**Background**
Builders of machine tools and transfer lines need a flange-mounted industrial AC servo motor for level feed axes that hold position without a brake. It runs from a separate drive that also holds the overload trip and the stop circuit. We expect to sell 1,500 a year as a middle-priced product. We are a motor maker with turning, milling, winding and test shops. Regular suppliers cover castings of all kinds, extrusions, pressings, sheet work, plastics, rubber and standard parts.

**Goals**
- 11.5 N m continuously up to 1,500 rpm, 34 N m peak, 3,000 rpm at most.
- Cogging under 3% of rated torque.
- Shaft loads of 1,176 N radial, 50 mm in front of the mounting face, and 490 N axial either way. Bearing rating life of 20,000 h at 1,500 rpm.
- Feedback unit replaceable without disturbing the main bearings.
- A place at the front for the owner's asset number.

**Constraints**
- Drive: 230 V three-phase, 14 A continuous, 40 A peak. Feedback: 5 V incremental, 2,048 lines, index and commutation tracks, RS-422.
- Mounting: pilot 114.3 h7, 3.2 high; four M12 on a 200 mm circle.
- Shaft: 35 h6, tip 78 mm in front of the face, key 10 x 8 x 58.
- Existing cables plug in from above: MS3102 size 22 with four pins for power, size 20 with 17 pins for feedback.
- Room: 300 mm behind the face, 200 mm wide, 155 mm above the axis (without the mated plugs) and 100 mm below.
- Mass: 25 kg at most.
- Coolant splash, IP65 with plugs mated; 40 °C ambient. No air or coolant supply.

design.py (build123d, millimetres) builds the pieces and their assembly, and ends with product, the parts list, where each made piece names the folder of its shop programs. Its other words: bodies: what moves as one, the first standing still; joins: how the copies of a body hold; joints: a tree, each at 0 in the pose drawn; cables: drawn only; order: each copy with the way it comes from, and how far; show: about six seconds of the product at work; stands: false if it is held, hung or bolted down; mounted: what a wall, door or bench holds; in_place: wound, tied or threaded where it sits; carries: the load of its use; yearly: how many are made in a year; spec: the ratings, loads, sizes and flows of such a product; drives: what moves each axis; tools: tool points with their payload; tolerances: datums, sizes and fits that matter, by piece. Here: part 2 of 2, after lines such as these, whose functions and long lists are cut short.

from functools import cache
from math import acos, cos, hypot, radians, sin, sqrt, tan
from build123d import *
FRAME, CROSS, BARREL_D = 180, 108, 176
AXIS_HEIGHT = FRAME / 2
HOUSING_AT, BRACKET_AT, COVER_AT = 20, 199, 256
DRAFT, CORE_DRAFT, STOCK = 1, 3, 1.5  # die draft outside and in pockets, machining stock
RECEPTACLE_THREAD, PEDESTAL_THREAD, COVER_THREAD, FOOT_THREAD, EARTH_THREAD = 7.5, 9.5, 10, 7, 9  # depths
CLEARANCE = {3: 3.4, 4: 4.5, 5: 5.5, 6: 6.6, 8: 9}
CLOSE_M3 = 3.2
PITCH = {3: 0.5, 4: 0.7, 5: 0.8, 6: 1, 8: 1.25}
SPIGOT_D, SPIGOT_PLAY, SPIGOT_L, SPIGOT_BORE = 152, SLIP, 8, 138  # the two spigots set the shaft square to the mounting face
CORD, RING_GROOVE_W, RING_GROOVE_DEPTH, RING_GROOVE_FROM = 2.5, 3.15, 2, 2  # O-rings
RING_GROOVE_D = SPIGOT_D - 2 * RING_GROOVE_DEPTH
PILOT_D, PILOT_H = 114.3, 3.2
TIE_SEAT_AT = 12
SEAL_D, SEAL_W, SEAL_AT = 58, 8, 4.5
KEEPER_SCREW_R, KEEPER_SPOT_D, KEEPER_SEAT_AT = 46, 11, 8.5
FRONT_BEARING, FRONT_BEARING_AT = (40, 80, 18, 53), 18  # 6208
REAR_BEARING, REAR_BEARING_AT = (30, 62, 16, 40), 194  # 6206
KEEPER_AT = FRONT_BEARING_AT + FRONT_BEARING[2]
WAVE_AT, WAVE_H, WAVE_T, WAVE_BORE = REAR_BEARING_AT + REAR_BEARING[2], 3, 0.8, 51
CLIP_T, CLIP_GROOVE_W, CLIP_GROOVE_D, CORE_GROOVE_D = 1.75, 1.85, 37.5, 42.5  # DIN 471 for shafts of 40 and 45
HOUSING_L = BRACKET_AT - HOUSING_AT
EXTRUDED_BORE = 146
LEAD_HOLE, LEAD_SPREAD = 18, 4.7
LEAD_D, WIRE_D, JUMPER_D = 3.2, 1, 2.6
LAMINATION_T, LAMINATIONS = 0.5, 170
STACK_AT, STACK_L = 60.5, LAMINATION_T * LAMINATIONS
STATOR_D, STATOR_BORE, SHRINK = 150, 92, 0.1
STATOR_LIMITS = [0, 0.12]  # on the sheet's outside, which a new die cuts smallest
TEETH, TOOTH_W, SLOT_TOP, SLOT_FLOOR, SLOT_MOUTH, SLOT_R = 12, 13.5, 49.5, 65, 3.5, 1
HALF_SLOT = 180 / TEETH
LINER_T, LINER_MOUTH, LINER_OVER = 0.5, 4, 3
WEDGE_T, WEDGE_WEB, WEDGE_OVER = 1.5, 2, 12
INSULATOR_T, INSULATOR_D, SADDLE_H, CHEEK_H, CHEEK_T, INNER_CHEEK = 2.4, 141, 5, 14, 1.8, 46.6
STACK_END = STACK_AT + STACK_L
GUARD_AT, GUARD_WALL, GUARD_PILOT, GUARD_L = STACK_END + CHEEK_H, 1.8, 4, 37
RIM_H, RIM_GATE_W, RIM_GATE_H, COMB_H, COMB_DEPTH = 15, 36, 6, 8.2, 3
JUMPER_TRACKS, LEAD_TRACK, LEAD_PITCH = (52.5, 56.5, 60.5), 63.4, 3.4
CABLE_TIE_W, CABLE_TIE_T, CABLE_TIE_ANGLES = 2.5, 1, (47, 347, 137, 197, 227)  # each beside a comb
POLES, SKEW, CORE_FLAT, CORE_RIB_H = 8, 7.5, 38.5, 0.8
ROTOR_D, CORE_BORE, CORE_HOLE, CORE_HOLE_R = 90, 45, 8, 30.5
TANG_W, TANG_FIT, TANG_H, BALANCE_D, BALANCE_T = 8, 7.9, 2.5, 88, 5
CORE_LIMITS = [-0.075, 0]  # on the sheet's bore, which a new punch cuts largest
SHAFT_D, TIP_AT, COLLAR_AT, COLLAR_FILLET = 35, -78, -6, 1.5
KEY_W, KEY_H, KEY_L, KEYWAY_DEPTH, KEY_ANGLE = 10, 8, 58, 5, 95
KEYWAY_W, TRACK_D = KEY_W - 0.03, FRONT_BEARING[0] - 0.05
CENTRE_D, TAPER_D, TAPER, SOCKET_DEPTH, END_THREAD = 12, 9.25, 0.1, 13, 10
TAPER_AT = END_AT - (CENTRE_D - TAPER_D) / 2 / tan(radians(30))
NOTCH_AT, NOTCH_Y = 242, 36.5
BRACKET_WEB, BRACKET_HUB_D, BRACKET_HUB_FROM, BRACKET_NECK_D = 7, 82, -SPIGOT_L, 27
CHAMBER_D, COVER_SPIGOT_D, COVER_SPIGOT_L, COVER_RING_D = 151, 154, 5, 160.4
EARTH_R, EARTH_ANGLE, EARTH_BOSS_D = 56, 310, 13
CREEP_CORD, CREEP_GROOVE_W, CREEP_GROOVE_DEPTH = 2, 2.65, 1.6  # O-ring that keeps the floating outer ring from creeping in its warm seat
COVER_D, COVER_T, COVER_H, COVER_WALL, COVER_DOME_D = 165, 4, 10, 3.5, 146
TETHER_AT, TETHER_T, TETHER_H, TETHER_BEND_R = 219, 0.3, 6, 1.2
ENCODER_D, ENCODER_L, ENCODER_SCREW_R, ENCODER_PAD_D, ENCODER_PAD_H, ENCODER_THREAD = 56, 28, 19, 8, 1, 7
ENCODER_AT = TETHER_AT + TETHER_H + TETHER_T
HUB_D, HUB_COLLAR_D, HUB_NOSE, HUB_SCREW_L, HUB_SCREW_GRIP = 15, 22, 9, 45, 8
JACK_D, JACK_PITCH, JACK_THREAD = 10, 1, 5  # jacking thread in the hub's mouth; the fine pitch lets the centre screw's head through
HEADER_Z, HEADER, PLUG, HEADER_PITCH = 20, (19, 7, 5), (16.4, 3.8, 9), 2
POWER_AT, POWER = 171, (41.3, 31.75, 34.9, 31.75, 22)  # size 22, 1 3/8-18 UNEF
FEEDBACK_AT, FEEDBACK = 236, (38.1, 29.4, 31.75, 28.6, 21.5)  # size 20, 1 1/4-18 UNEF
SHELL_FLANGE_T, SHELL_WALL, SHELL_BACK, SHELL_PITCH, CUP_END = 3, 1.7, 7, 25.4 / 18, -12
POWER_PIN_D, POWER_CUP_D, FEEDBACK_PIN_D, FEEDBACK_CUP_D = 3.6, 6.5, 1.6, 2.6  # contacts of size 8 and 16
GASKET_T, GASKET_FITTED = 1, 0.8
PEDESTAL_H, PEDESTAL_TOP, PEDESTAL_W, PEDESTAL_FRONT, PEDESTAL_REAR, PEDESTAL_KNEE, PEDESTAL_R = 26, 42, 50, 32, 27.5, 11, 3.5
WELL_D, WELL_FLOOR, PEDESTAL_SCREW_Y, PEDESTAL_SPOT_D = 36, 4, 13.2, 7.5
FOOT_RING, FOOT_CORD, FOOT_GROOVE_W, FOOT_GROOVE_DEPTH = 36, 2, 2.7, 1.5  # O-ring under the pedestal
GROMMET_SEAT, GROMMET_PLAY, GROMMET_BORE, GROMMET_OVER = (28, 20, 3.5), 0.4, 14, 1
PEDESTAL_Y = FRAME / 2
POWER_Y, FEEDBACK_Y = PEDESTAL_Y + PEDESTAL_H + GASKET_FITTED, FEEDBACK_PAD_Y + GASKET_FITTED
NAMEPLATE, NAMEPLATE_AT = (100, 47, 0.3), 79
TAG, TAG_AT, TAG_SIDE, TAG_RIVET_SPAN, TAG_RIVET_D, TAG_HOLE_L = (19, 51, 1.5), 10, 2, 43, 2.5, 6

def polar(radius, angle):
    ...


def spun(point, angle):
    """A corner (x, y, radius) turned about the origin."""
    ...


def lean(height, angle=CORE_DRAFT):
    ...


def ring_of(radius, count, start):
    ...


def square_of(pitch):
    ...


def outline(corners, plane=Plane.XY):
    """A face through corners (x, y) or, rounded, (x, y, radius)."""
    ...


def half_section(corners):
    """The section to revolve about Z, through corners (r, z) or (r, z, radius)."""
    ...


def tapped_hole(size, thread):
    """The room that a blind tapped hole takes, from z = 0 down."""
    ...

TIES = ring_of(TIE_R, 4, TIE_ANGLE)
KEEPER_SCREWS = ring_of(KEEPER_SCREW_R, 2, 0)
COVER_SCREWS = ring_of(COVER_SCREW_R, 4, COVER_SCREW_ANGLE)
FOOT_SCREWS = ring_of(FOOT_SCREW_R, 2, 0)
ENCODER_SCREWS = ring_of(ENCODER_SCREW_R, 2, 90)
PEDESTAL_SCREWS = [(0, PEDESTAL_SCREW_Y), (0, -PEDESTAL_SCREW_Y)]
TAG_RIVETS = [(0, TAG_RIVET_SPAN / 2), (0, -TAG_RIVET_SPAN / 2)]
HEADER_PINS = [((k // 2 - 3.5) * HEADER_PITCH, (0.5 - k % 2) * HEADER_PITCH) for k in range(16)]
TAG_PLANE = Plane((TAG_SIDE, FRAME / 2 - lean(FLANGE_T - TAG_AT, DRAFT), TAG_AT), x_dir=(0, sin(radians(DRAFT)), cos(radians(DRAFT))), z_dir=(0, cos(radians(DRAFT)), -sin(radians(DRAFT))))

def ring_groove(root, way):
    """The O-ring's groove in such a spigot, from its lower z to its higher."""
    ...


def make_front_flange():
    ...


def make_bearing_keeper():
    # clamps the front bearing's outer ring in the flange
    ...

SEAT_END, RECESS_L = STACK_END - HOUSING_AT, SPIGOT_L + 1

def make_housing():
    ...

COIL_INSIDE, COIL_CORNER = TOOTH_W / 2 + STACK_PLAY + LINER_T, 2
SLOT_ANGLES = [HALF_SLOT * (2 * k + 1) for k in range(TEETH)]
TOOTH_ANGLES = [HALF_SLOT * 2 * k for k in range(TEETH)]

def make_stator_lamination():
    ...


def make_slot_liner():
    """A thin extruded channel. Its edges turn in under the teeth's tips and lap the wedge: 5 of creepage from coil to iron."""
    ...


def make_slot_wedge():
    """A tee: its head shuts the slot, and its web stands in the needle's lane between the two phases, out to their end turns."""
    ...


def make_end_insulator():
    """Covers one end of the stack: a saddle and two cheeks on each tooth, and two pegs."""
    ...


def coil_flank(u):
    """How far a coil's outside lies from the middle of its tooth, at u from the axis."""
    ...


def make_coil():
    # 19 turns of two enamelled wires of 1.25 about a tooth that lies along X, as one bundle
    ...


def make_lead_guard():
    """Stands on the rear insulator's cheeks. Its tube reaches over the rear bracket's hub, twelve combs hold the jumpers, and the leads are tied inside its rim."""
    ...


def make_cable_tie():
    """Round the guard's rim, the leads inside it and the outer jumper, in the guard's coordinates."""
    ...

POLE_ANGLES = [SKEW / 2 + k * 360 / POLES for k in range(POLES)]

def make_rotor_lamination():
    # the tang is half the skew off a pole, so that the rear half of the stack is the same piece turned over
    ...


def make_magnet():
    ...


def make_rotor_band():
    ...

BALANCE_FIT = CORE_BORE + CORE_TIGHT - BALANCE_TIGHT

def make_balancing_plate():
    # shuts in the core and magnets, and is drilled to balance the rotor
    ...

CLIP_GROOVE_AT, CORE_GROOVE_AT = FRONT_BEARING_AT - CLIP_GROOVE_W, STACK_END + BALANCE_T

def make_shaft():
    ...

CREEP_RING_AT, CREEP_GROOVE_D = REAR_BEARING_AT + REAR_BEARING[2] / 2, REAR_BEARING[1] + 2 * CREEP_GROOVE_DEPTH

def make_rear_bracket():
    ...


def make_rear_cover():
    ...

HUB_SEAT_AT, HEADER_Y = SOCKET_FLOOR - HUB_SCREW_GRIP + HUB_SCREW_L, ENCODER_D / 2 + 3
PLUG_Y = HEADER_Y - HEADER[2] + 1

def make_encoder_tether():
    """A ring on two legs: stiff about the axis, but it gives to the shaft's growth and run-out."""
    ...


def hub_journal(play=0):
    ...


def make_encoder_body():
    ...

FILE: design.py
def make_encoder_hub():
    """The encoder's shaft: its taper slips into the motor's, and the centre screw clamps it there at 5 N m, with no load on the encoder's bearings."""
    gauge, seat, bore = TAPER_AT - ENCODER_AT, HUB_SEAT_AT - ENCODER_AT, CLEARANCE[5] / 2
    # a screw in the jacking thread pushes on the loosened centre screw's head and frees the taper
    head, thread_end = (JACK_D - JACK_PITCH) / 2, ENCODER_L - JACK_THREAD
    with BuildPart() as hub:
        revolve(half_section([(bore, gauge - HUB_NOSE), ((TAPER_D - TAPER * HUB_NOSE) / 2, gauge - HUB_NOSE), (TAPER_D / 2, gauge), (TAPER_D / 2, ENCODER_PAD_H),
                              *hub_journal(), (JACK_D / 2, ENCODER_L), (JACK_D / 2, thread_end), (head, thread_end), (head, seat), (bore, seat)]), Axis.Z)
    return hub.part


def make_encoder_plug():
    with BuildPart() as plug:
        Box(*PLUG, align=(Align.CENTER, Align.CENTER, Align.MIN))
        with Locations((0, PLUG[1] / 2, 0)):
            Box(1.8, 1.2, HEADER_Y - PLUG_Y, align=(Align.CENTER, Align.CENTER, Align.MIN))  # key
        with Locations(*HEADER_PINS):
            Hole(WIRE_D / 2 + 0.1)
    return plug.part


# ---------------------------------------------------------------- pedestal, receptacles, gaskets and plates; X runs to the rear, Z up

def pedestal_outline(z):
    """Sides and back lean in evenly; the front rises almost upright to a knee and slopes from there."""
    part = z / PEDESTAL_H
    front = PEDESTAL_FRONT - lean(min(z, PEDESTAL_KNEE))
    front -= (front - PEDESTAL_TOP / 2) * max(z - PEDESTAL_KNEE, 0) / (PEDESTAL_H - PEDESTAL_KNEE)
    rear, width = PEDESTAL_REAR + (PEDESTAL_TOP / 2 - PEDESTAL_REAR) * part, PEDESTAL_W + (PEDESTAL_TOP - PEDESTAL_W) * part
    return [(x, y, PEDESTAL_R) for x, y in ((rear, width / 2), (-front, width / 2), (-front, -width / 2), (rear, -width / 2))]


@cache
def pedestal_casting():
    top = PEDESTAL_H + STOCK
    with BuildPart() as casting:
        loft([outline(pedestal_outline(z), Plane.XY.offset(z)) for z in (-STOCK, PEDESTAL_KNEE, top)], ruled=True)
        # well for the solder cups and the two screws
        revolve(half_section([(0, top), (WELL_D / 2, top), (WELL_D / 2 - lean(top - WELL_FLOOR, 2), WELL_FLOOR + 1, 1.5), (0, WELL_FLOOR + 1)]), Axis.Z, mode=Mode.SUBTRACT)
    return casting.part


def make_pedestal():
    with BuildPart() as pedestal:
        add(pedestal_casting())
        split(bisect_by=Plane.XY)
        split(bisect_by=Plane.XY.offset(PEDESTAL_H), keep=Keep.BOTTOM)
        Hole(LEAD_HOLE / 2)
        # groove of the O-ring and seat of the grommet
        with BuildSketch():
            Circle(FOOT_RING / 2 + FOOT_GROOVE_W)
            Circle(FOOT_RING / 2, mode=Mode.SUBTRACT)
        extrude(amount=FOOT_GROOVE_DEPTH, mode=Mode.SUBTRACT)
        with BuildSketch():
            RectangleRounded(*GROMMET_SEAT)
        extrude(amount=GASKET_T, mode=Mode.SUBTRACT)
        with Locations(*[(x, y, PEDESTAL_H) for x, y in PEDESTAL_SCREWS]):
            CounterBoreHole(CLEARANCE[4] / 2, PEDESTAL_SPOT_D / 2, PEDESTAL_H - WELL_FLOOR)
        with Locations(*[(x, y, PEDESTAL_H) for x, y in square_of(POWER[1])]):
            add(tapped_hole(3, RECEPTACLE_THREAD), mode=Mode.SUBTRACT)
    return pedestal.part


# The inserts of MIL-STD-1651 are lettered clockwise on the pins' face, from the key, which looks to the front.
POWER_PINS = square_of(2 * LEAD_SPREAD)
PIN_B, PIN_A, PIN_D, PIN_C = POWER_PINS
FEEDBACK_PINS = [(x, -y) for x, y in ring_of(9, 11, 180) + ring_of(4.5, 5, 0)] + [(0, 0)]
# flat pieces as (outline, holes as (diameter, x, y))
POWER_GASKET, FEEDBACK_GASKET = (([(*p, 3.5) for p in square_of(shell[0])], [(shell[3] + 0.3, 0, 0)] + [(CLOSE_M3, *p) for p in square_of(shell[1])]) for shell in (POWER, FEEDBACK))
NAMEPLATE_CUT = ([(x * NAMEPLATE[0], y * NAMEPLATE[1], 2) for x, y in square_of(1)], [])
TAG_CUT = ([(x * TAG[0], y * TAG[1]) for x, y in square_of(1)], [(TAG_RIVET_D + 0.2, *p) for p in TAG_RIVETS])


def flat_piece(corners, holes, thickness):
    with BuildPart() as flat:
        extrude(outline(corners), thickness, dir=(0, 0, 1))
        for d, x, y in holes:
            with Locations((x, y)):
                Hole(d / 2)
    return flat.part


GROMMET_ENDS = (EXTRUDED_BORE / 2 - GROMMET_OVER - PEDESTAL_Y, WELL_FLOOR + 1 + GROMMET_OVER)


def make_lead_grommet():
    # lines the way of the leads through housing and pedestal, past both edges; its flange is shut in between them
    (low, high), inside, outside = GROMMET_ENDS, GROMMET_BORE / 2, (LEAD_HOLE - GROMMET_PLAY) / 2
    with BuildPart() as grommet:
        with BuildSketch():
            RectangleRounded(GROMMET_SEAT[0] - GROMMET_PLAY, GROMMET_SEAT[1] - GROMMET_PLAY, GROMMET_SEAT[2])
            Circle(inside + 1, mode=Mode.SUBTRACT)
        extrude(amount=GASKET_T)
        revolve(half_section([(inside, low, 1), (outside, low, 0.5), (outside, high, 0.5), (inside, high, 1)]), Axis.Z)
    return grommet.part


def make_power_gasket():
    return flat_piece(*POWER_GASKET, GASKET_T)


def make_feedback_gasket():
    return flat_piece(*FEEDBACK_GASKET, GASKET_T)


def make_nameplate():
    return flat_piece(*NAMEPLATE_CUT, NAMEPLATE[2])


def make_tag():
    return flat_piece(*TAG_CUT, TAG[2])


def insert_rim(back):
    """The insert's outside, with the groove by which the shell holds it."""
    r = back / 2 - SHELL_WALL
    return [(r, -SHELL_BACK), (r, -3), (r - 1, -3), (r - 1, 0), (r, 0), (r, SHELL_FLANGE_T + 2)]


def pin_shank(d):
    """A pin inside the insert, with its retaining collar."""
    return [(d / 2, SHELL_FLANGE_T + 2), (d / 2, 2), (d / 2 + 0.4, 2), (d / 2 + 0.4, 0), (d / 2, 0), (d / 2, -SHELL_BACK)]


def make_receptacle_shell(flange, holes, thread, back, height):
    r, bore = thread / 2, thread / 2 - SHELL_WALL
    crests = [(r - 0.7 * (k % 2 == 0), height - 2 - k * SHELL_PITCH / 2) for k in range(21)]
    with BuildPart() as shell:
        with BuildSketch():
            RectangleRounded(flange, flange, 3.5)
            Circle(back / 2 - 1, mode=Mode.SUBTRACT)
            with Locations(*square_of(holes)):
                Circle(CLOSE_M3 / 2, mode=Mode.SUBTRACT)
        extrude(amount=SHELL_FLANGE_T)
        revolve(half_section([(bore, height), (r - 0.7, height), *crests, (r - 0.7, 0), (back / 2, 0), (back / 2, -SHELL_BACK),
                              *insert_rim(back), (bore, SHELL_FLANGE_T + 2)]), Axis.Z)
        with Locations((-bore, 0, SHELL_FLANGE_T + 2)):
            Box(1.6, 2, height - SHELL_FLANGE_T - 4, align=(Align.CENTER, Align.CENTER, Align.MIN))  # polarising key
    return shell.part


def make_receptacle_insert(back, pins, pin_d):
    with BuildPart() as cavity:
        revolve(half_section([(0, SHELL_FLANGE_T + 2), *pin_shank(pin_d), (0, -SHELL_BACK)]), Axis.Z)
    with BuildPart() as insert:
        revolve(half_section([(0, -SHELL_BACK), *insert_rim(back), (0, SHELL_FLANGE_T + 2)]), Axis.Z)
        with Locations(*pins):
            add(cavity.part, mode=Mode.SUBTRACT)
    return insert.part


def make_contact(d, cup_d, tip):
    """A round-nosed pin with its solder cup."""
    with BuildPart() as contact:
        revolve(half_section([(0, tip), (d / 2, tip, d * 0.4), *pin_shank(d)[1:], (cup_d / 2, -SHELL_BACK), (cup_d / 2, CUP_END), (0, CUP_END)]), Axis.Z)
    return contact.part


# ---------------------------------------------------------------- standard parts

# washers as (bore, outside, thickness as fitted)
M3_WASHER, LOCK_WASHER, BOLT_WASHER, EARTH_WASHER, SEALING_WASHER = (3.2, 7, 0.5), (3.1, 6.2, 0.8), (8.4, 16, 1.6), (4.3, 8, 0.5), (6.7, 10, 1)
LUG_T, LUG_REACH, LUG_BARREL, LUG_TURN = 0.8, 17, 5, 90


def make_cap_screw(size, length):
    """ISO 4762"""
    head, key = {3: (5.5, 2.5), 4: (7, 3), 5: (8.5, 4), 6: (10, 5), 8: (13, 6)}[size]
    with BuildPart() as screw:
        revolve(half_section([(0, size), (head / 2 - size / 10, size), (head / 2, size * 0.9), (head / 2, 0), (size / 2, 0), (size / 2, size * 0.075 - length), (size * 0.425, -length), (0, -length)]), Axis.Z)
        with BuildSketch(Plane.XY.offset(size)):
            RegularPolygon(key / 2, 6, major_radius=False)
        extrude(amount=-0.55 * size, mode=Mode.SUBTRACT)
    return screw.part


def make_pan_screw(length):
    """ISO 7045 M3"""
    with BuildPart() as screw:
        revolve(half_section([(0, 2.4), (2.8, 2.4, 1.4), (2.8, 0), (1.5, 0), (1.5, 0.35 - length), (1.15, -length), (0, -length)]), Axis.Z)
        with BuildSketch(Plane.XY.offset(2.4)):
            Rectangle(3, 0.7)
            Rectangle(0.7, 3)
        extrude(amount=-1.4, mode=Mode.SUBTRACT)
    return screw.part


def make_tag_rivet():
    shank = (TAG_RIVET_D + 0.06) / 2  # the mean size over its three grooves
    with BuildPart() as rivet:
        revolve(half_section([(0, 1.5), (2.1, 1.5, 1.4), (2.1, 0), (shank, 0), (shank, -5.5), (1, -6), (0, -6)]), Axis.Z)
    return rivet.part


def make_washer(bore, outside, thickness):
    with BuildPart() as washer:
        Cylinder(outside / 2, thickness, align=(Align.CENTER, Align.CENTER, Align.MIN))
        Hole(bore / 2)
    return washer.part


def make_o_ring(bore, cord=CORD):
    with BuildPart() as ring:
        Torus((bore + cord) / 2, cord / 2)
    return ring.part


def raceway(radius, width):
    return [(radius, width / 4), (radius - width / 4, width / 2, width / 4), (radius, 3 * width / 4)]


def make_inner_ring(bore, outside, width, land):
    with BuildPart() as ring:
        revolve(half_section([(bore / 2, 0, 1), (land / 2, 0), *raceway(land / 2, width), (land / 2, width), (bore / 2, width, 1)]), Axis.Z)
    return ring.part


def make_outer_ring(bore, outside, width, land):
    """With the balls and both seals."""
    rim = (outside - land + bore) / 2
    with BuildPart() as ring:
        revolve(half_section([(outside / 2, 0, 1), (outside / 2, width, 1), (rim, width), (rim, width - 0.6), (land / 2 + 0.02, width - 0.6), *raceway(land / 2 + 0.02, width)[::-1], (land / 2 + 0.02, 0.6), (rim, 0.6), (rim, 0)]), Axis.Z)
    return ring.part


def make_circlip(groove):
    with BuildPart() as clip:
        with BuildSketch():
            with Locations((-0.8, 0)):
                Circle(groove / 2 + 3.6)
            with Locations((groove / 2 + 2, 0)):
                RectangleRounded(8, 15, 2)
            Circle(groove / 2, mode=Mode.SUBTRACT)
            with Locations((groove / 2, 0)):
                Rectangle(16, 3, mode=Mode.SUBTRACT)
            with Locations(*[(groove / 2 + 3, y) for y in (4.5, -4.5)]):
                Circle(1.25, mode=Mode.SUBTRACT)
        extrude(amount=CLIP_T)
    return clip.part


def make_wave_washer():
    """Three waves, drawn 0.1 into bearing and bracket."""
    swing = (WAVE_H - WAVE_T) / 2 + 0.1
    edges = [Edge.make_spline([(*polar(d / 2, a), (WAVE_H - WAVE_T) / 2 + swing * cos(radians(3 * a))) for a in range(0, 360, 10)], periodic=True) for d in (WAVE_BORE, REAR_BEARING[1] - 1)]
    with BuildPart() as washer:
        add(Solid.extrude(Face.make_surface_from_curves(*edges), (0, 0, WAVE_T)))
    return washer.part


def make_lip_seal():
    """The flat face and the dust lip look out, the sprung lip toward the bearing; grease lies between the lips. The rubber case is 0.25 larger than its bore, and the lips are drawn into their track."""
    outside, lip, wall = (SEAL_D + 0.25) / 2, TRACK_D / 2 - 0.2, 2
    with BuildPart() as seal:
        revolve(half_section([(lip + 0.1, 0), (outside, 0, 0.3), (outside, SEAL_W - 1), (outside - 0.4, SEAL_W), (outside - wall, SEAL_W), (outside - wall, wall), (lip + 2.6, wall),
                              (lip + 3, SEAL_W - 1), (lip + 1, SEAL_W - 1), (lip, SEAL_W - 2.4), (lip + 1.4, wall + 0.5), (lip + 1.2, wall - 0.5), (lip + 0.1, 0.5)]), Axis.Z)
    return seal.part


def make_key(height, width, length):
    with BuildPart() as key:
        Box(height, width, length, align=(Align.MIN, Align.CENTER, Align.MIN))
        chamfer(key.edges().filter_by(Axis.Z), 0.4)
    return key.part


def make_earth_lug():
    with BuildPart() as lug:
        with BuildSketch():
            Circle(4)
            Rectangle(LUG_REACH - 6, 4, align=(Align.MIN, Align.CENTER))
            Circle(4.3 / 2, mode=Mode.SUBTRACT)
        extrude(amount=LUG_T)
        with BuildSketch(Plane.YZ.offset(LUG_REACH)):
            with Locations((0, LUG_BARREL / 2)):
                Circle(LUG_BARREL / 2)
        extrude(amount=-8)
    return lug.part


# ---------------------------------------------------------------- places

MOTOR = Location(Plane((0, 0, AXIS_HEIGHT), x_dir=(0, 1, 0), z_dir=(1, 0, 0)))
TURNED_OVER = Rot(180, 0, 0)


def at(station, angle=0, point=(0, 0)):
    """A place on the axis, or at a point across it, turned about the axis."""
    return MOTOR * Rot(0, 0, angle) * Pos(*point, station)


def on_top(station, height, point=(0, 0)):
    return Pos(station + point[0], point[1], AXIS_HEIGHT + height)


PLUG_AT = ENCODER_AT + HEADER_Z
LUG_PLACE = at(BRACKET_AT + BRACKET_HUB_FROM, EARTH_ANGLE, (EARTH_R, 0)) * Rot(0, 0, LUG_TURN) * TURNED_OVER


if __name__ == "__main__":
    stator_sheet, rotor_sheet, liner, wedge, coil, magnet = make_stator_lamination(), make_rotor_lamination(), make_slot_liner(), make_slot_wedge(), make_coil(), make_magnet()
    insulator, balancing_plate, spigot_ring = make_end_insulator(), make_balancing_plate(), make_o_ring(RING_GROOVE_D)
    front_bolt, rear_bolt, bolt_washer, keeper_screw = make_cap_screw(8, 25), make_cap_screw(8, 60), make_washer(*BOLT_WASHER), make_cap_screw(6, 35)
    cover_screw, m4_screw, foot_screw, m3_washer, tether_screw = make_cap_screw(5, 12), make_cap_screw(4, 12), make_cap_screw(3, 6), make_washer(*M3_WASHER), make_pan_screw(6)
    receptacle_screw, lock_washer, tag_rivet, cable_tie, sealing_washer = make_pan_screw(10), make_washer(*LOCK_WASHER), make_tag_rivet(), make_cable_tie(), make_washer(*SEALING_WASHER)
    power_pin, feedback_pin = make_contact(POWER_PIN_D, POWER_CUP_D, POWER[4] - 3), make_contact(FEEDBACK_PIN_D, FEEDBACK_CUP_D, FEEDBACK[4] - 5.5)
    middle, half = STACK_AT + STACK_L / 2, LAMINATIONS // 2
    power, feedback, tag = on_top(POWER_AT, POWER_Y), on_top(FEEDBACK_AT, FEEDBACK_Y), MOTOR * Location(TAG_PLANE)
    receptacle_holes = [place * Pos(*p, SHELL_FLANGE_T) for place, shell in ((power, POWER), (feedback, FEEDBACK)) for p in square_of(shell[1])]
    assembly = Compound(children=[
        at(HOUSING_AT) * make_housing(),  # Housing-1
        at(0) * make_front_flange(),  # Front flange-1
        at(BRACKET_AT) * make_rear_bracket(),  # Rear bracket-1
        at(COVER_AT) * make_rear_cover(),  # Rear cover-1
        *[at(TIE_SEAT_AT - BOLT_WASHER[2], 0, p) * TURNED_OVER * front_bolt for p in TIES],  # Front bolt
        *[at(NOTCH_AT + BOLT_WASHER[2], 0, p) * rear_bolt for p in TIES],  # Rear bolt
        *[at(station, 0, p) * bolt_washer for station in (TIE_SEAT_AT - BOLT_WASHER[2], NOTCH_AT) for p in TIES],  # Bolt washer
        *[at(COVER_AT + COVER_T, 0, p) * cover_screw for p in COVER_SCREWS],  # Cover screw
        *[at(sum(ring_groove(root, way)) / 2) * spigot_ring for root, way in ((HOUSING_AT, 1), (BRACKET_AT, -1))],  # Spigot O-ring
        at(COVER_AT - RING_GROOVE_DEPTH / 2) * make_o_ring(COVER_SPIGOT_D),  # Cover O-ring-1
        *[at(STACK_AT + k * LAMINATION_T) * stator_sheet for k in range(LAMINATIONS)],  # Stator lamination
        at(STACK_AT) * TURNED_OVER * insulator,  # End insulator-1
        at(STACK_END) * insulator,  # End insulator-2
        *[at(STACK_AT - LINER_OVER, a) * liner for a in SLOT_ANGLES],  # Slot liner
        *[at(STACK_AT - WEDGE_OVER, a) * wedge for a in SLOT_ANGLES],  # Slot wedge
        *[at(middle, a) * coil for a in TOOTH_ANGLES],  # Coil
        at(GUARD_AT) * make_lead_guard(),  # Lead guard-1
        *[at(GUARD_AT, a) * cable_tie for a in CABLE_TIE_ANGLES],  # Cable tie
        at(0, KEY_ANGLE) * make_shaft(),  # Shaft-1
        at(TIP_AT, KEY_ANGLE, (SHAFT_D / 2 - KEYWAY_DEPTH, 0)) * make_key(KEY_H, KEY_W, KEY_L),  # Key-1
        *[at(STACK_AT + k * LAMINATION_T, KEY_ANGLE) * rotor_sheet for k in range(half)],  # Rotor lamination
        *[at(middle + (k + 1) * LAMINATION_T, KEY_ANGLE) * TURNED_OVER * rotor_sheet for k in range(half)],  # Rotor lamination
        at(STACK_AT, KEY_ANGLE) * TURNED_OVER * balancing_plate,  # Balancing plate-1
        at(STACK_END + BALANCE_T, KEY_ANGLE) * TURNED_OVER * balancing_plate,  # Balancing plate-2
        *[at(middle + (row - 0.5) * STACK_L / 2, KEY_ANGLE + a - row * SKEW, (CORE_FLAT, 0)) * magnet for row in (0, 1) for a in POLE_ANGLES],  # Magnet
        at(STACK_AT) * make_rotor_band(),  # Rotor band-1
        at(FRONT_BEARING_AT) * make_inner_ring(*FRONT_BEARING),  # Front bearing inner ring-1
        at(FRONT_BEARING_AT) * make_outer_ring(*FRONT_BEARING),  # Front bearing outer ring-1
        at(REAR_BEARING_AT) * make_inner_ring(*REAR_BEARING),  # Rear bearing inner ring-1
        at(REAR_BEARING_AT) * make_outer_ring(*REAR_BEARING),  # Rear bearing outer ring-1
        at(FRONT_BEARING_AT - CLIP_T) * make_circlip(CLIP_GROOVE_D),  # Circlip-1
        at(CORE_GROOVE_AT) * make_circlip(CORE_GROOVE_D),  # Core circlip-1
        at(WAVE_AT) * make_wave_washer(),  # Wave washer-1
        at(CREEP_RING_AT) * make_o_ring(REAR_BEARING[1], CREEP_CORD),  # Bearing O-ring-1
        at(KEEPER_AT) * make_bearing_keeper(),  # Bearing keeper-1
        *[at(KEEPER_SEAT_AT, 0, p) * TURNED_OVER * sealing_washer for p in KEEPER_SCREWS],  # Sealing washer
        *[at(KEEPER_SEAT_AT - SEALING_WASHER[2], 0, p) * TURNED_OVER * keeper_screw for p in KEEPER_SCREWS],  # Keeper screw
        at(SEAL_AT) * make_lip_seal(),  # Lip seal-1
        LUG_PLACE * make_earth_lug(),  # Earth lug-1
        LUG_PLACE * Pos(0, 0, LUG_T) * make_washer(*EARTH_WASHER),  # Earth washer-1
        LUG_PLACE * Pos(0, 0, LUG_T + EARTH_WASHER[2]) * make_cap_screw(4, 8),  # Earth screw-1
        at(ENCODER_AT) * make_encoder_body(),  # Encoder body-1
        at(ENCODER_AT) * make_encoder_hub(),  # Encoder hub-1
        at(HUB_SEAT_AT) * make_cap_screw(5, HUB_SCREW_L),  # Hub screw-1
        at(TETHER_AT) * make_encoder_tether(),  # Encoder tether-1
        *[at(TETHER_AT + TETHER_H, 0, p) * TURNED_OVER * tether_screw for p in ENCODER_SCREWS],  # Tether screw
        *[at(TETHER_AT + TETHER_T, 0, p) * m3_washer for p in FOOT_SCREWS],  # Phasing washer
        *[at(TETHER_AT + TETHER_T + M3_WASHER[2], 0, p) * foot_screw for p in FOOT_SCREWS],  # Phasing screw
        on_top(PLUG_AT, PLUG_Y) * Rot(0, 0, 90) * make_encoder_plug(),  # Encoder plug-1
        on_top(POWER_AT, PEDESTAL_Y) * make_lead_grommet(),  # Lead grommet-1
        on_top(POWER_AT, PEDESTAL_Y + FOOT_GROOVE_DEPTH / 2) * make_o_ring(FOOT_RING, FOOT_CORD),  # Pedestal O-ring-1
        on_top(POWER_AT, PEDESTAL_Y) * make_pedestal(),  # Pedestal-1
        *[on_top(POWER_AT, PEDESTAL_Y + WELL_FLOOR, p) * m4_screw for p in PEDESTAL_SCREWS],  # Pedestal screw
        power * Pos(0, 0, -(GASKET_T + GASKET_FITTED) / 2) * make_power_gasket(),  # Power gasket-1
        power * make_receptacle_shell(*POWER),  # Power receptacle shell-1
        power * make_receptacle_insert(POWER[3], POWER_PINS, POWER_PIN_D),  # Power receptacle insert-1
        *[power * Pos(p) * power_pin for p in POWER_PINS],  # Power receptacle pin
        feedback * Pos(0, 0, -(GASKET_T + GASKET_FITTED) / 2) * make_feedback_gasket(),  # Feedback gasket-1
        feedback * make_receptacle_shell(*FEEDBACK),  # Feedback receptacle shell-1
        feedback * make_receptacle_insert(FEEDBACK[3], FEEDBACK_PINS, FEEDBACK_PIN_D),  # Feedback receptacle insert-1
        *[feedback * Pos(p) * feedback_pin for p in FEEDBACK_PINS],  # Feedback receptacle pin
        *[place * lock_washer for place in receptacle_holes],  # Receptacle washer
        *[place * Pos(0, 0, LOCK_WASHER[2]) * receptacle_screw for place in receptacle_holes],  # Receptacle screw
        on_top(NAMEPLATE_AT, FRAME / 2) * make_nameplate(),  # Nameplate-1
        tag * make_tag(),  # Tag-1
        *[tag * Pos(*p, TAG[2]) * tag_rivet for p in TAG_RIVETS],  # Tag rivet
    ])


def copies(name, count, first=1):
    return [f"{name}-{k}" for k in range(first, first + count)]


def made(folder, material, finish, **words):
    return {"folder": folder, "material": material, "finish": finish, **words}


def bought(name, material, finish, grams, **words):
    return {"bought": name, "material": material, "finish": finish, "grams": grams, **words}


PAINT = "#26262e paint"
POWER_NAME, FEEDBACK_NAME = "receptacle MS3102E22-22P, 4 pins, 500 V 46 A", "receptacle MS3102E20-29P, 17 pins, 13 A"

ENCODER_NAME = "incremental encoder with own bearings, 2048 lines, index and UVW for 8 poles, RS-422, 5 V 150 mA, 120 C, taper shaft 9.25 with jacking thread M10 x 1"  # of the kind of the Heidenhain ERN 1326
STATOR_SHEETS, ROTOR_SHEETS = copies("Stator lamination", LAMINATIONS), copies("Rotor lamination", LAMINATIONS)
ROTOR_PACKS, CABLE_TIES = (ROTOR_SHEETS[:LAMINATIONS // 2], ROTOR_SHEETS[LAMINATIONS // 2:]), copies("Cable tie", len(CABLE_TIE_ANGLES))
COILS, LINERS, WEDGES, MAGNETS = copies("Coil", TEETH), copies("Slot liner", TEETH), copies("Slot wedge", TEETH), copies("Magnet", 2 * POLES)
SPIGOT_R, SPIGOT_LANDS = (SPIGOT_D - SPIGOT_PLAY) / 2, (RING_GROOVE_FROM / 2, (RING_GROOVE_FROM + RING_GROOVE_W + SPIGOT_L) / 2)
FRONT, REAR, UP, DOWN = [-1, 0, 0], [1, 0, 0], [0, 0, 1], [0, 0, -1]


def put(names, way, travel):
    return {"put": [names] if isinstance(names, str) else names, "from": way, "travel": travel}


def outward(angle):
    return [0, *polar(1, angle)]


def spot(station, radius, angle):
    y, z = polar(radius, angle)
    return [station, y, AXIS_HEIGHT + z]


def cable(d, colour, *way):
    return {"d": d, "finish": f"{colour} plastic", "through": [["frame", list(point), list(heading)] for point, heading in way]}


# Winding: W, U and V start on every second tooth at the bottom; each runs through every third coil, in a track of its own in the guard's combs, to the star point
PHASES = list(zip((330, 270, 210), JUMPER_TRACKS, ("black", "red", "white")))
PHASE_W, PHASE_U, PHASE_V = PHASES
TWIST_SPREAD, TWIST_SLOPE = 0.4, 0.5  # halfway through their twist: the leads' spread against that of the pins, and their slope
COIL_END_ANGLE, JUMPER_AT, LEAD_BEND, WIRE_BOW = 3.5, GUARD_AT + COMB_H - COMB_DEPTH + JUMPER_D / 2 + 0.1, 14, 26


def coil_end(radius, angle):
    return spot(STACK_END + SADDLE_H + coil_flank(radius) - COIL_INSIDE + 0.3, radius, angle)


def jumper(radius, start, colour, span=90, onto=-COIL_END_ANGLE):
    """From the finish of the coil at start, through the combs, to the coil that lies span further on; onto is that coil's beginning (minus) or its finish (plus)."""
    combs = [(spot(JUMPER_AT, radius, a), outward(a + 90)) for a in range(start + int(HALF_SLOT), start + span, 360 // TEETH)]
    return cable(JUMPER_D, colour, (coil_end(radius, start + COIL_END_ANGLE), REAR), *combs, (coil_end(radius, start + span + onto), FRONT))


def lead(pin, colour, turn, end):
    """From a solder cup down through the grommet, twisted half a turn with the others, and through the angle turn along the inside of the guard's rim, where it is tied."""
    x, y = spun(pin, 180)
    way, closer = 1 if turn > 0 else -1, LEAD_PITCH / 2 / LEAD_SPREAD
    twist = ((pin, 1, POWER_Y + CUP_END, DOWN), (spun(pin, 90), TWIST_SPREAD, PEDESTAL_Y - 1, Vector(x, y, -hypot(x, y) / TWIST_SLOPE).normalized()), ((x, y), closer, EXTRUDED_BORE / 2 + 2, DOWN))
    down = [((POWER_AT + u * f, v * f, AXIS_HEIGHT + z), heading) for (u, v), f, z, heading in twist]
    angles = [90 + way * LEAD_BEND + (turn - 2 * way * LEAD_BEND) * k / 6 for k in range(7)]
    return cable(LEAD_D, colour, *down, *[(spot(POWER_AT + x * closer, LEAD_TRACK, a), outward(a + way * 90)) for a in angles], end)


def phase_lead(pin, phase):
    start, _, colour = phase
    turn = start - COIL_END_ANGLE - 90 - 360 * (pin[1] < 0)
    return lead(pin, colour, turn, (coil_end(LEAD_TRACK, start - COIL_END_ANGLE), FRONT))


def encoder_wire(k, colour):
    """From cavity k of the plug to pin k of the feedback receptacle, in a bow that lets the encoder be turned for phasing."""
    (across, row), (x, y) = HEADER_PINS[k], FEEDBACK_PINS[k]
    plug_end, cup = (PLUG_AT - row, across, AXIS_HEIGHT + PLUG_Y + PLUG[2]), (FEEDBACK_AT + x, y, AXIS_HEIGHT + FEEDBACK_Y + CUP_END)
    bow = (Vector(plug_end) + Vector(cup)) / 2 + (0, WIRE_BOW, 0)
    return cable(WIRE_D, colour, ((*plug_end[:2], AXIS_HEIGHT + PLUG_Y), UP), (plug_end, UP), (bow, UP), (cup, UP))


LUG_END = (LUG_PLACE * Pos(LUG_REACH, 0, LUG_BARREL / 2)).position
WIRE_COLOURS = ["blue", "blue", "white", "white", "pink", "pink", "black", "red", "grey", "violet", "violet", "orange", "orange", "brown", "brown"]


product = {
    "name": "AC servo motor",
    "yearly": 1500,
    "pieces": {
        "Housing": made("housing", "aluminium 6063-T6", PAINT),
        "Front flange": made("front_flange", "aluminium A356", "aluminium", inside=PAINT),
        "Rear bracket": made("rear_bracket", "aluminium A356", PAINT),
        "Rear cover": made("rear_cover", "aluminium A356", PAINT),
        "Pedestal": made("pedestal", "aluminium A356", PAINT),
        "Shaft": made("shaft", "steel C45", "steel"),
        "Stator lamination": made("stator_lamination", "electrical steel M400-50A", "steel"),  # fully processed, with the mill's weldable C-5 insulation
        "Rotor lamination": made("rotor_lamination", "electrical steel M400-50A", "steel"),  # fully processed, with the mill's weldable C-5 insulation
        "End insulator": made("end_insulator", "PBT-GF30 V0", "#d8cf9a plastic"),
        "Slot liner": made("slot_liner", "PET", "white plastic"),
        "Slot wedge": made("slot_wedge", "PBT-GF30 V0", "#d8cf9a plastic"),
        "Lead guard": made("lead_guard", "PBT-GF30 V0", "#d8cf9a plastic"),
        "Balancing plate": made("balancing_plate", "aluminium 6061-T6", "aluminium"),
        "Bearing keeper": made("bearing_keeper", "mild steel S235", "zinc steel"),
        "Encoder tether": made("encoder_tether", "stainless spring steel 301", "steel", flexible=True),
        "Lead grommet": made("lead_grommet", "rubber NBR", "black rubber"),
        "Power gasket": made("power_gasket", "rubber NBR", "black rubber"),
        "Feedback gasket": made("feedback_gasket", "rubber NBR", "black rubber"),
        "Nameplate": made("nameplate", "PET", "#3b3538 plastic"),
        "Tag": made("tag", "acrylic", "white plastic"),
        "Coil": bought("enamelled copper winding wire 1.25, class F, 19 turns of two in hand", "copper", "copper", 100),  # the wire is bought, and wound on the tooth
        "Magnet": bought("NdFeB N38SH loaf magnet 42 x 28 x 6", "NdFeB", "nickel", 41.5),
        "Rotor band": bought("resin glass banding tape", "glass fibre", "#d9cf9e plastic", 22),
        "Front bearing inner ring": bought("ball bearing 6208-2RS C3 40 x 80 x 18", "bearing steel 100Cr6", "steel", 120),
        "Front bearing outer ring": bought("ball bearing 6208-2RS C3 40 x 80 x 18", "bearing steel 100Cr6", "steel", 250),
        "Rear bearing inner ring": bought("ball bearing 6206-2RS C3 30 x 62 x 16", "bearing steel 100Cr6", "steel", 65),
        "Rear bearing outer ring": bought("ball bearing 6206-2RS C3 30 x 62 x 16", "bearing steel 100Cr6", "steel", 135),
        "Circlip": bought("circlip DIN 471 40 x 1.75", "spring steel", "blackened steel", 6, flexible=True),
        "Core circlip": bought("circlip DIN 471 45 x 1.75", "spring steel", "blackened steel", 7.5, flexible=True),
        "Wave washer": bought("wave spring washer 51 x 61 x 0.8 for bearing 6206, free height 4.3, 160 N at 3", "spring steel", "blackened steel", 5.5, flexible=True),
        "Lip seal": bought("radial shaft seal DIN 3760 AS 40 x 58 x 8 NBR, two lips, greased", "rubber NBR", "grey rubber", 16),
        "Key": bought("key steel DIN 6880 10 x 8, 58 long", "steel C45", "steel", 36),
        "Encoder body": bought(ENCODER_NAME, "aluminium", "aluminium", 140,
                               threads=[{"male": False, "d": 3, "pitch": PITCH[3], "from": [*p, 0], "to": [*p, ENCODER_THREAD]} for p in ENCODER_SCREWS]),
        "Encoder hub": bought(ENCODER_NAME, "stainless steel", "steel", 50,
                              threads=[{"male": False, "d": JACK_D, "pitch": JACK_PITCH, "from": [0, 0, ENCODER_L], "to": [0, 0, ENCODER_L - JACK_THREAD]}]),
        "Cable tie": bought("cable tie 2.5 x 100, heat-stabilised PA66", "PA6", "black plastic", 0.2, flexible=True),
        "Encoder plug": bought("crimp plug Hirose DF11-16DS-2C", "PA6-GF30 V0", "black plastic", 0.8),
        "Earth lug": bought("ring terminal M4 for 2.5 mm2", "copper", "tin", 1.5),
        "Power receptacle shell": bought(POWER_NAME, "aluminium", "#9aa59c paint", 24),
        "Power receptacle insert": bought(POWER_NAME, "neoprene insulator", "black plastic", 10),
        "Power receptacle pin": bought(POWER_NAME, "brass", "silver", 3.7),
        "Feedback receptacle shell": bought(FEEDBACK_NAME, "aluminium", "#6e684c paint", 20),
        "Feedback receptacle insert": bought(FEEDBACK_NAME, "neoprene insulator", "black plastic", 8),
        "Feedback receptacle pin": bought(FEEDBACK_NAME, "brass", "silver", 0.6),
        "Spigot O-ring": {"bought": f"ORING {RING_GROOVE_D}x{CORD}", "material": "rubber NBR"},
        "Cover O-ring": {"bought": f"ORING {COVER_SPIGOT_D}x{CORD}", "material": "rubber NBR"},
        "Pedestal O-ring": {"bought": f"ORING {FOOT_RING}x{FOOT_CORD}", "material": "rubber NBR"},
        "Bearing O-ring": {"bought": f"ORING {REAR_BEARING[1]}x{CREEP_CORD}", "material": "rubber NBR"},
        "Sealing washer": bought("bonded seal M6, 6.7 x 10 x 1, NBR lip", "steel", "blackened steel", 0.3),
        "Earth washer": bought("serrated lock washer DIN 6798 A 4.3", "spring steel", "zinc steel", 0.15),
        "Receptacle washer": bought("spring lock washer DIN 127 B 3", "spring steel", "blackened steel", 0.1),
        "Front bolt": {"bought": "ISO4762 M8x25"},
        "Rear bolt": {"bought": "ISO4762 M8x60", "finish": PAINT},
        "Bolt washer": {"bought": "ISO7089 M8", "finish": "blackened steel"},
        "Keeper screw": {"bought": "ISO4762 M6x35", "finish": "blackened steel"},
        "Cover screw": {"bought": "ISO4762 M5x12", "finish": "blackened steel"},
        "Hub screw": {"bought": f"ISO4762 M5x{HUB_SCREW_L}"},
        "Pedestal screw": {"bought": "ISO4762 M4x12"},
        "Earth screw": {"bought": "ISO4762 M4x8"},
        "Phasing screw": {"bought": "ISO4762 M3x6"},
        "Phasing washer": {"bought": "ISO7089 M3"},
        "Tether screw": {"bought": "ISO7045 M3x6"},
        "Receptacle screw": {"bought": "ISO7045 M3x10", "finish": "blackened steel"},
        "Tag rivet": bought("round head grooved pin ISO 8746 2.5 x 6", "steel", "nickel", 0.3),
    },
    "bodies": {"frame": ["Housing-1"],
               "rotor": ["Shaft-1", "Key-1", *ROTOR_SHEETS, *copies("Balancing plate", 2), *MAGNETS, "Rotor band-1", "Front bearing inner ring-1", "Rear bearing inner ring-1", "Circlip-1", "Core circlip-1",
                         "Encoder hub-1", "Hub screw-1"]},
    "joints": [{"name": "shaft", "type": "hinge", "on": "frame", "moves": "rotor", "at": [0, 0, AXIS_HEIGHT], "axis": REAR}],
    "drives": [{"joint": "shaft", "by": ["Coil-1", "Magnet-1"], "rated": 11.5, "peak": 34, "speed": 18000, "brake": False}],  # top speed 3000 rpm; the rated torque holds up to 1500
    "tools": [{"on": "Shaft-1", "at": [TIP_AT + KEY_L / 2, 0, AXIS_HEIGHT], "payload_kg": 120}],
    "joins": [
        *[[a, b, "weld"] for a, b in zip(STATOR_SHEETS, STATOR_SHEETS[1:])],  # laser seams in the six notches
        *[[sheet, "Housing-1", how] for sheet in STATOR_SHEETS for how in ("press", "glue")],  # bonded shrink fit
        *[[coil, f"End insulator-{k}", "tie"] for coil in COILS for k in (1, 2)],  # wound on
        *[[a, b, "weld"] for pack in ROTOR_PACKS for a, b in zip(pack, pack[1:])],  # laser seams on the ribs between the magnets
        *[[sheet, "Shaft-1", "press"] for sheet in ROTOR_SHEETS],
        *[[f"Balancing plate-{k}", "Shaft-1", "press"] for k in (1, 2)],
        *[[magnet, ROTOR_PACKS[k // POLES][LAMINATIONS // 4], "glue"] for k, magnet in enumerate(MAGNETS)],  # each is glued to all the sheets of its row
        *[["Rotor band-1", magnet, "tie"] for magnet in MAGNETS],  # wound on and cured
        ["Front bearing inner ring-1", "Shaft-1", "press"], ["Rear bearing inner ring-1", "Shaft-1", "press"],
        ["Circlip-1", "Shaft-1", "snap"], ["Core circlip-1", "Shaft-1", "snap"],
        ["Key-1", "Shaft-1", "press"], ["Lip seal-1", "Front flange-1", "press"],
        ["Encoder plug-1", "Encoder body-1", "press"],  # it is held by its friction lock and its contacts, and unplugs by hand
        *[[liner, other, "glue"] for liner, *others in zip(LINERS, WEDGES, COILS) for other in others], ["Lead guard-1", "End insulator-2", "glue"],  # the impregnating varnish, which also sets the jumpers
        *[[tie, "Lead guard-1", "tie"] for tie in CABLE_TIES],
        ["Nameplate-1", "Housing-1", "glue"], *[[rivet, "Front flange-1", "press"] for rivet in copies("Tag rivet", 2)],
    ],
    # Limits of the two faces that the user fits to, of the spigots and of the shrink fits
    "tolerances": {
        "Front flange": {"features": [{"at": [PILOT_D / 2, 0, -PILOT_H / 2], "size": "h7"}, *[{"at": [SPIGOT_R, 0, HOUSING_AT + z], "size": "js7"} for z in SPIGOT_LANDS]]},
        "Shaft": {"features": [{"at": [-SHAFT_D / 2, 0, TIP_AT + KEY_L / 2], "size": "h6"}]},
        "Rear bracket": {"features": [{"at": [SPIGOT_R, 0, -z], "size": "js7"} for z in SPIGOT_LANDS]},
        "Housing": {"features": [{"at": [d / 2, 0, z], "size": "JS7"} for d, z in ((SPIGOT_D, RECESS_L / 2), (SPIGOT_D, HOUSING_L - RECESS_L / 2), (STATOR_D, SEAT_END - STACK_L / 2))]},
        "Stator lamination": {"features": [{"at": [(STATOR_D + SHRINK) / 2, 0, LAMINATION_T / 2], "size": STATOR_LIMITS}]},
        "Rotor lamination": {"features": [{"at": [-CORE_BORE / 2, 0, LAMINATION_T / 2], "size": CORE_LIMITS}]},
        "Balancing plate": {"features": [{"at": [BALANCE_FIT / 2, 0, BALANCE_T / 2], "size": "JS7"}]},
    },
    # Supply, all from the external drive, which also holds the fuses, the overload trip and the stop circuit:
    #   230 V three-phase, 12 A rated and 35 A peak: power pins A, B, C, by three leads of 2.5 mm2, to phases U, V, W; pin D to the earth lug
    #   5 V, 0.25 A: feedback pins H and G, by the encoder plug, to the encoder
    #   RS-422 pairs A, B, Z (pins A to F) and U, V, W (pins K to R) go back to the drive's encoder input; pin J is the frame
    "cables": [
        phase_lead(PIN_A, PHASE_U), phase_lead(PIN_B, PHASE_V), phase_lead(PIN_C, PHASE_W),
        lead(PIN_D, "green-yellow", -80, (LUG_END, outward(EARTH_ANGLE + LUG_TURN + 180))),
        *[jumper(radius, start + 90 * k, colour) for start, radius, colour in PHASES for k in range(3)],
        *[jumper(radius, start - 90, "yellow", 60, COIL_END_ANGLE) for start, radius, _ in PHASES[1:]],  # the star point joins the finishes of the three last coils
        *[encoder_wire(k, colour) for k, colour in enumerate(WIRE_COLOURS)],
    ],
    # The stack and each rotor pack are built to their length or one sheet short. Packs go on at 300 C and balancing plates at 200 C, clear of their seat.
    # The stator stands on a fixture that clocks it by its slot mouths, and the hot housing is lowered over it. The leads are soldered, laid and tied while both ends of the housing are open.
    # The encoder is phased last, plugged in and with the shaft driven, by turning it on its tether's feet.
    # Screws without a lock washer are set with locking compound, which isn't listed as a join
    "order": [
        {"group": "stator", "steps": [
            {"put": STATOR_SHEETS[:1]}, *[put(sheet, REAR, 5) for sheet in STATOR_SHEETS[1:]],
            put(LINERS, REAR, 100), put("End insulator-1", FRONT, 20), put("End insulator-2", REAR, 20),
            {"put": COILS, "in_place": "wound"}, put(WEDGES, REAR, 125), put("Lead guard-1", REAR, 20)]},
        *[{"group": f"pack {k}", "steps": [{"put": pack[:1]}, *[put(sheet, REAR, 5) for sheet in pack[1:]]]} for k, pack in enumerate(ROTOR_PACKS, 1)],
        {"group": "shaft", "steps": [
            {"put": ["Shaft-1"]}, put("Balancing plate-1", REAR, 180), put("@pack 1", REAR, 175), put("@pack 2", REAR, 130), put("Balancing plate-2", REAR, 90), put("Core circlip-1", REAR, 85),
            *[put(magnet, outward(KEY_ANGLE + POLE_ANGLES[k % POLES] - k // POLES * SKEW), 20) for k, magnet in enumerate(MAGNETS)],
            {"put": ["Rotor band-1"], "in_place": "wound"},
            put("Bearing keeper-1", FRONT, 130), put(["Front bearing inner ring-1", "Front bearing outer ring-1"], FRONT, 125), put("Circlip-1", FRONT, 105),
            put(["Rear bearing inner ring-1", "Rear bearing outer ring-1"], REAR, 40),
            put("Front flange-1", FRONT, 125), put(copies("Sealing washer", 2), FRONT, 20), put(copies("Keeper screw", 2), FRONT, 50), put("Spigot O-ring-1", REAR, 215)]},
        {"group": "bracket", "steps": [
            {"put": ["Rear bracket-1"]}, put("Earth lug-1", FRONT, 15), put("Earth washer-1", FRONT, 15), put("Earth screw-1", FRONT, 20), put("Wave washer-1", FRONT, 30),
            put("Bearing O-ring-1", FRONT, 20), put("Spigot O-ring-2", FRONT, 20)]},
        {"group": "encoder", "steps": [{"put": ["Encoder body-1", "Encoder hub-1"]}, put("Encoder tether-1", FRONT, 25), put(copies("Tether screw", 2), FRONT, 20)]},
        {"put": ["@stator"]}, put("Housing-1", REAR, 185),
        put("Lead grommet-1", UP, 30), put("Pedestal O-ring-1", UP, 20), put("Pedestal-1", UP, 30), put(copies("Pedestal screw", 2), UP, 40), put("Power gasket-1", UP, 20),
        put(["Power receptacle shell-1", "Power receptacle insert-1", *copies("Power receptacle pin", len(POWER_PINS))], UP, 30),
        put(copies("Receptacle washer", 4), UP, 25), put(copies("Receptacle screw", 4), UP, 30), {"put": CABLE_TIES, "in_place": "tied"},
        put("@shaft", FRONT, 215), put(copies("Bolt washer", 4), FRONT, 20), put(copies("Front bolt", 4), FRONT, 45),
        put("@bracket", REAR, 45), put(copies("Bolt washer", 4, 5), REAR, 25), put(copies("Rear bolt", 4), REAR, 80),
        put("Lip seal-1", FRONT, 100),
        put("@encoder", REAR, 55), put("Hub screw-1", REAR, 65), put(copies("Phasing washer", 2), REAR, 45), put(copies("Phasing screw", 2), REAR, 50),
        put("Feedback gasket-1", UP, 20),
        put(["Feedback receptacle shell-1", "Feedback receptacle insert-1", *copies("Feedback receptacle pin", len(FEEDBACK_PINS))], UP, 30),
        put(copies("Receptacle washer", 4, 5), UP, 25), put(copies("Receptacle screw", 4, 5), UP, 30),
        {"put": ["Encoder plug-1"], "path": [[0, 0, 10], [25, 0, 0]]}, put("Cover O-ring-1", REAR, 10), put("Rear cover-1", REAR, 20), put(copies("Cover screw", 4), REAR, 25),
        put("Key-1", outward(KEY_ANGLE), 15), put("Nameplate-1", UP, 10), put("Tag-1", UP, 10), put(copies("Tag rivet", 2), [-sin(radians(DRAFT)), 0, cos(radians(DRAFT))], 15),
    ],
    "show": [{"move": {"shaft": 180}, "seconds": 1}, {"move": {"shaft": -180}, "seconds": 1.5}, {"move": {"shaft": 1440}, "seconds": 3.5}],
    "stands": False,
    "mounted": ["Front flange-1"],
    "carries": [{"on": ["Shaft-1"], "newtons": 1176}],
    "spec": {"size": [344, 180, 229], "grams": 21000, "volts": 230, "ip": 65,
             "mates": [["Front flange-1", "PCD 200"]],
             "loads": [{"joint": "shaft", "newton_metres": 34}, {"on": "Shaft-1", "newtons": 490, "way": REAR, "at": [TIP_AT, 0, AXIS_HEIGHT]}]},
}
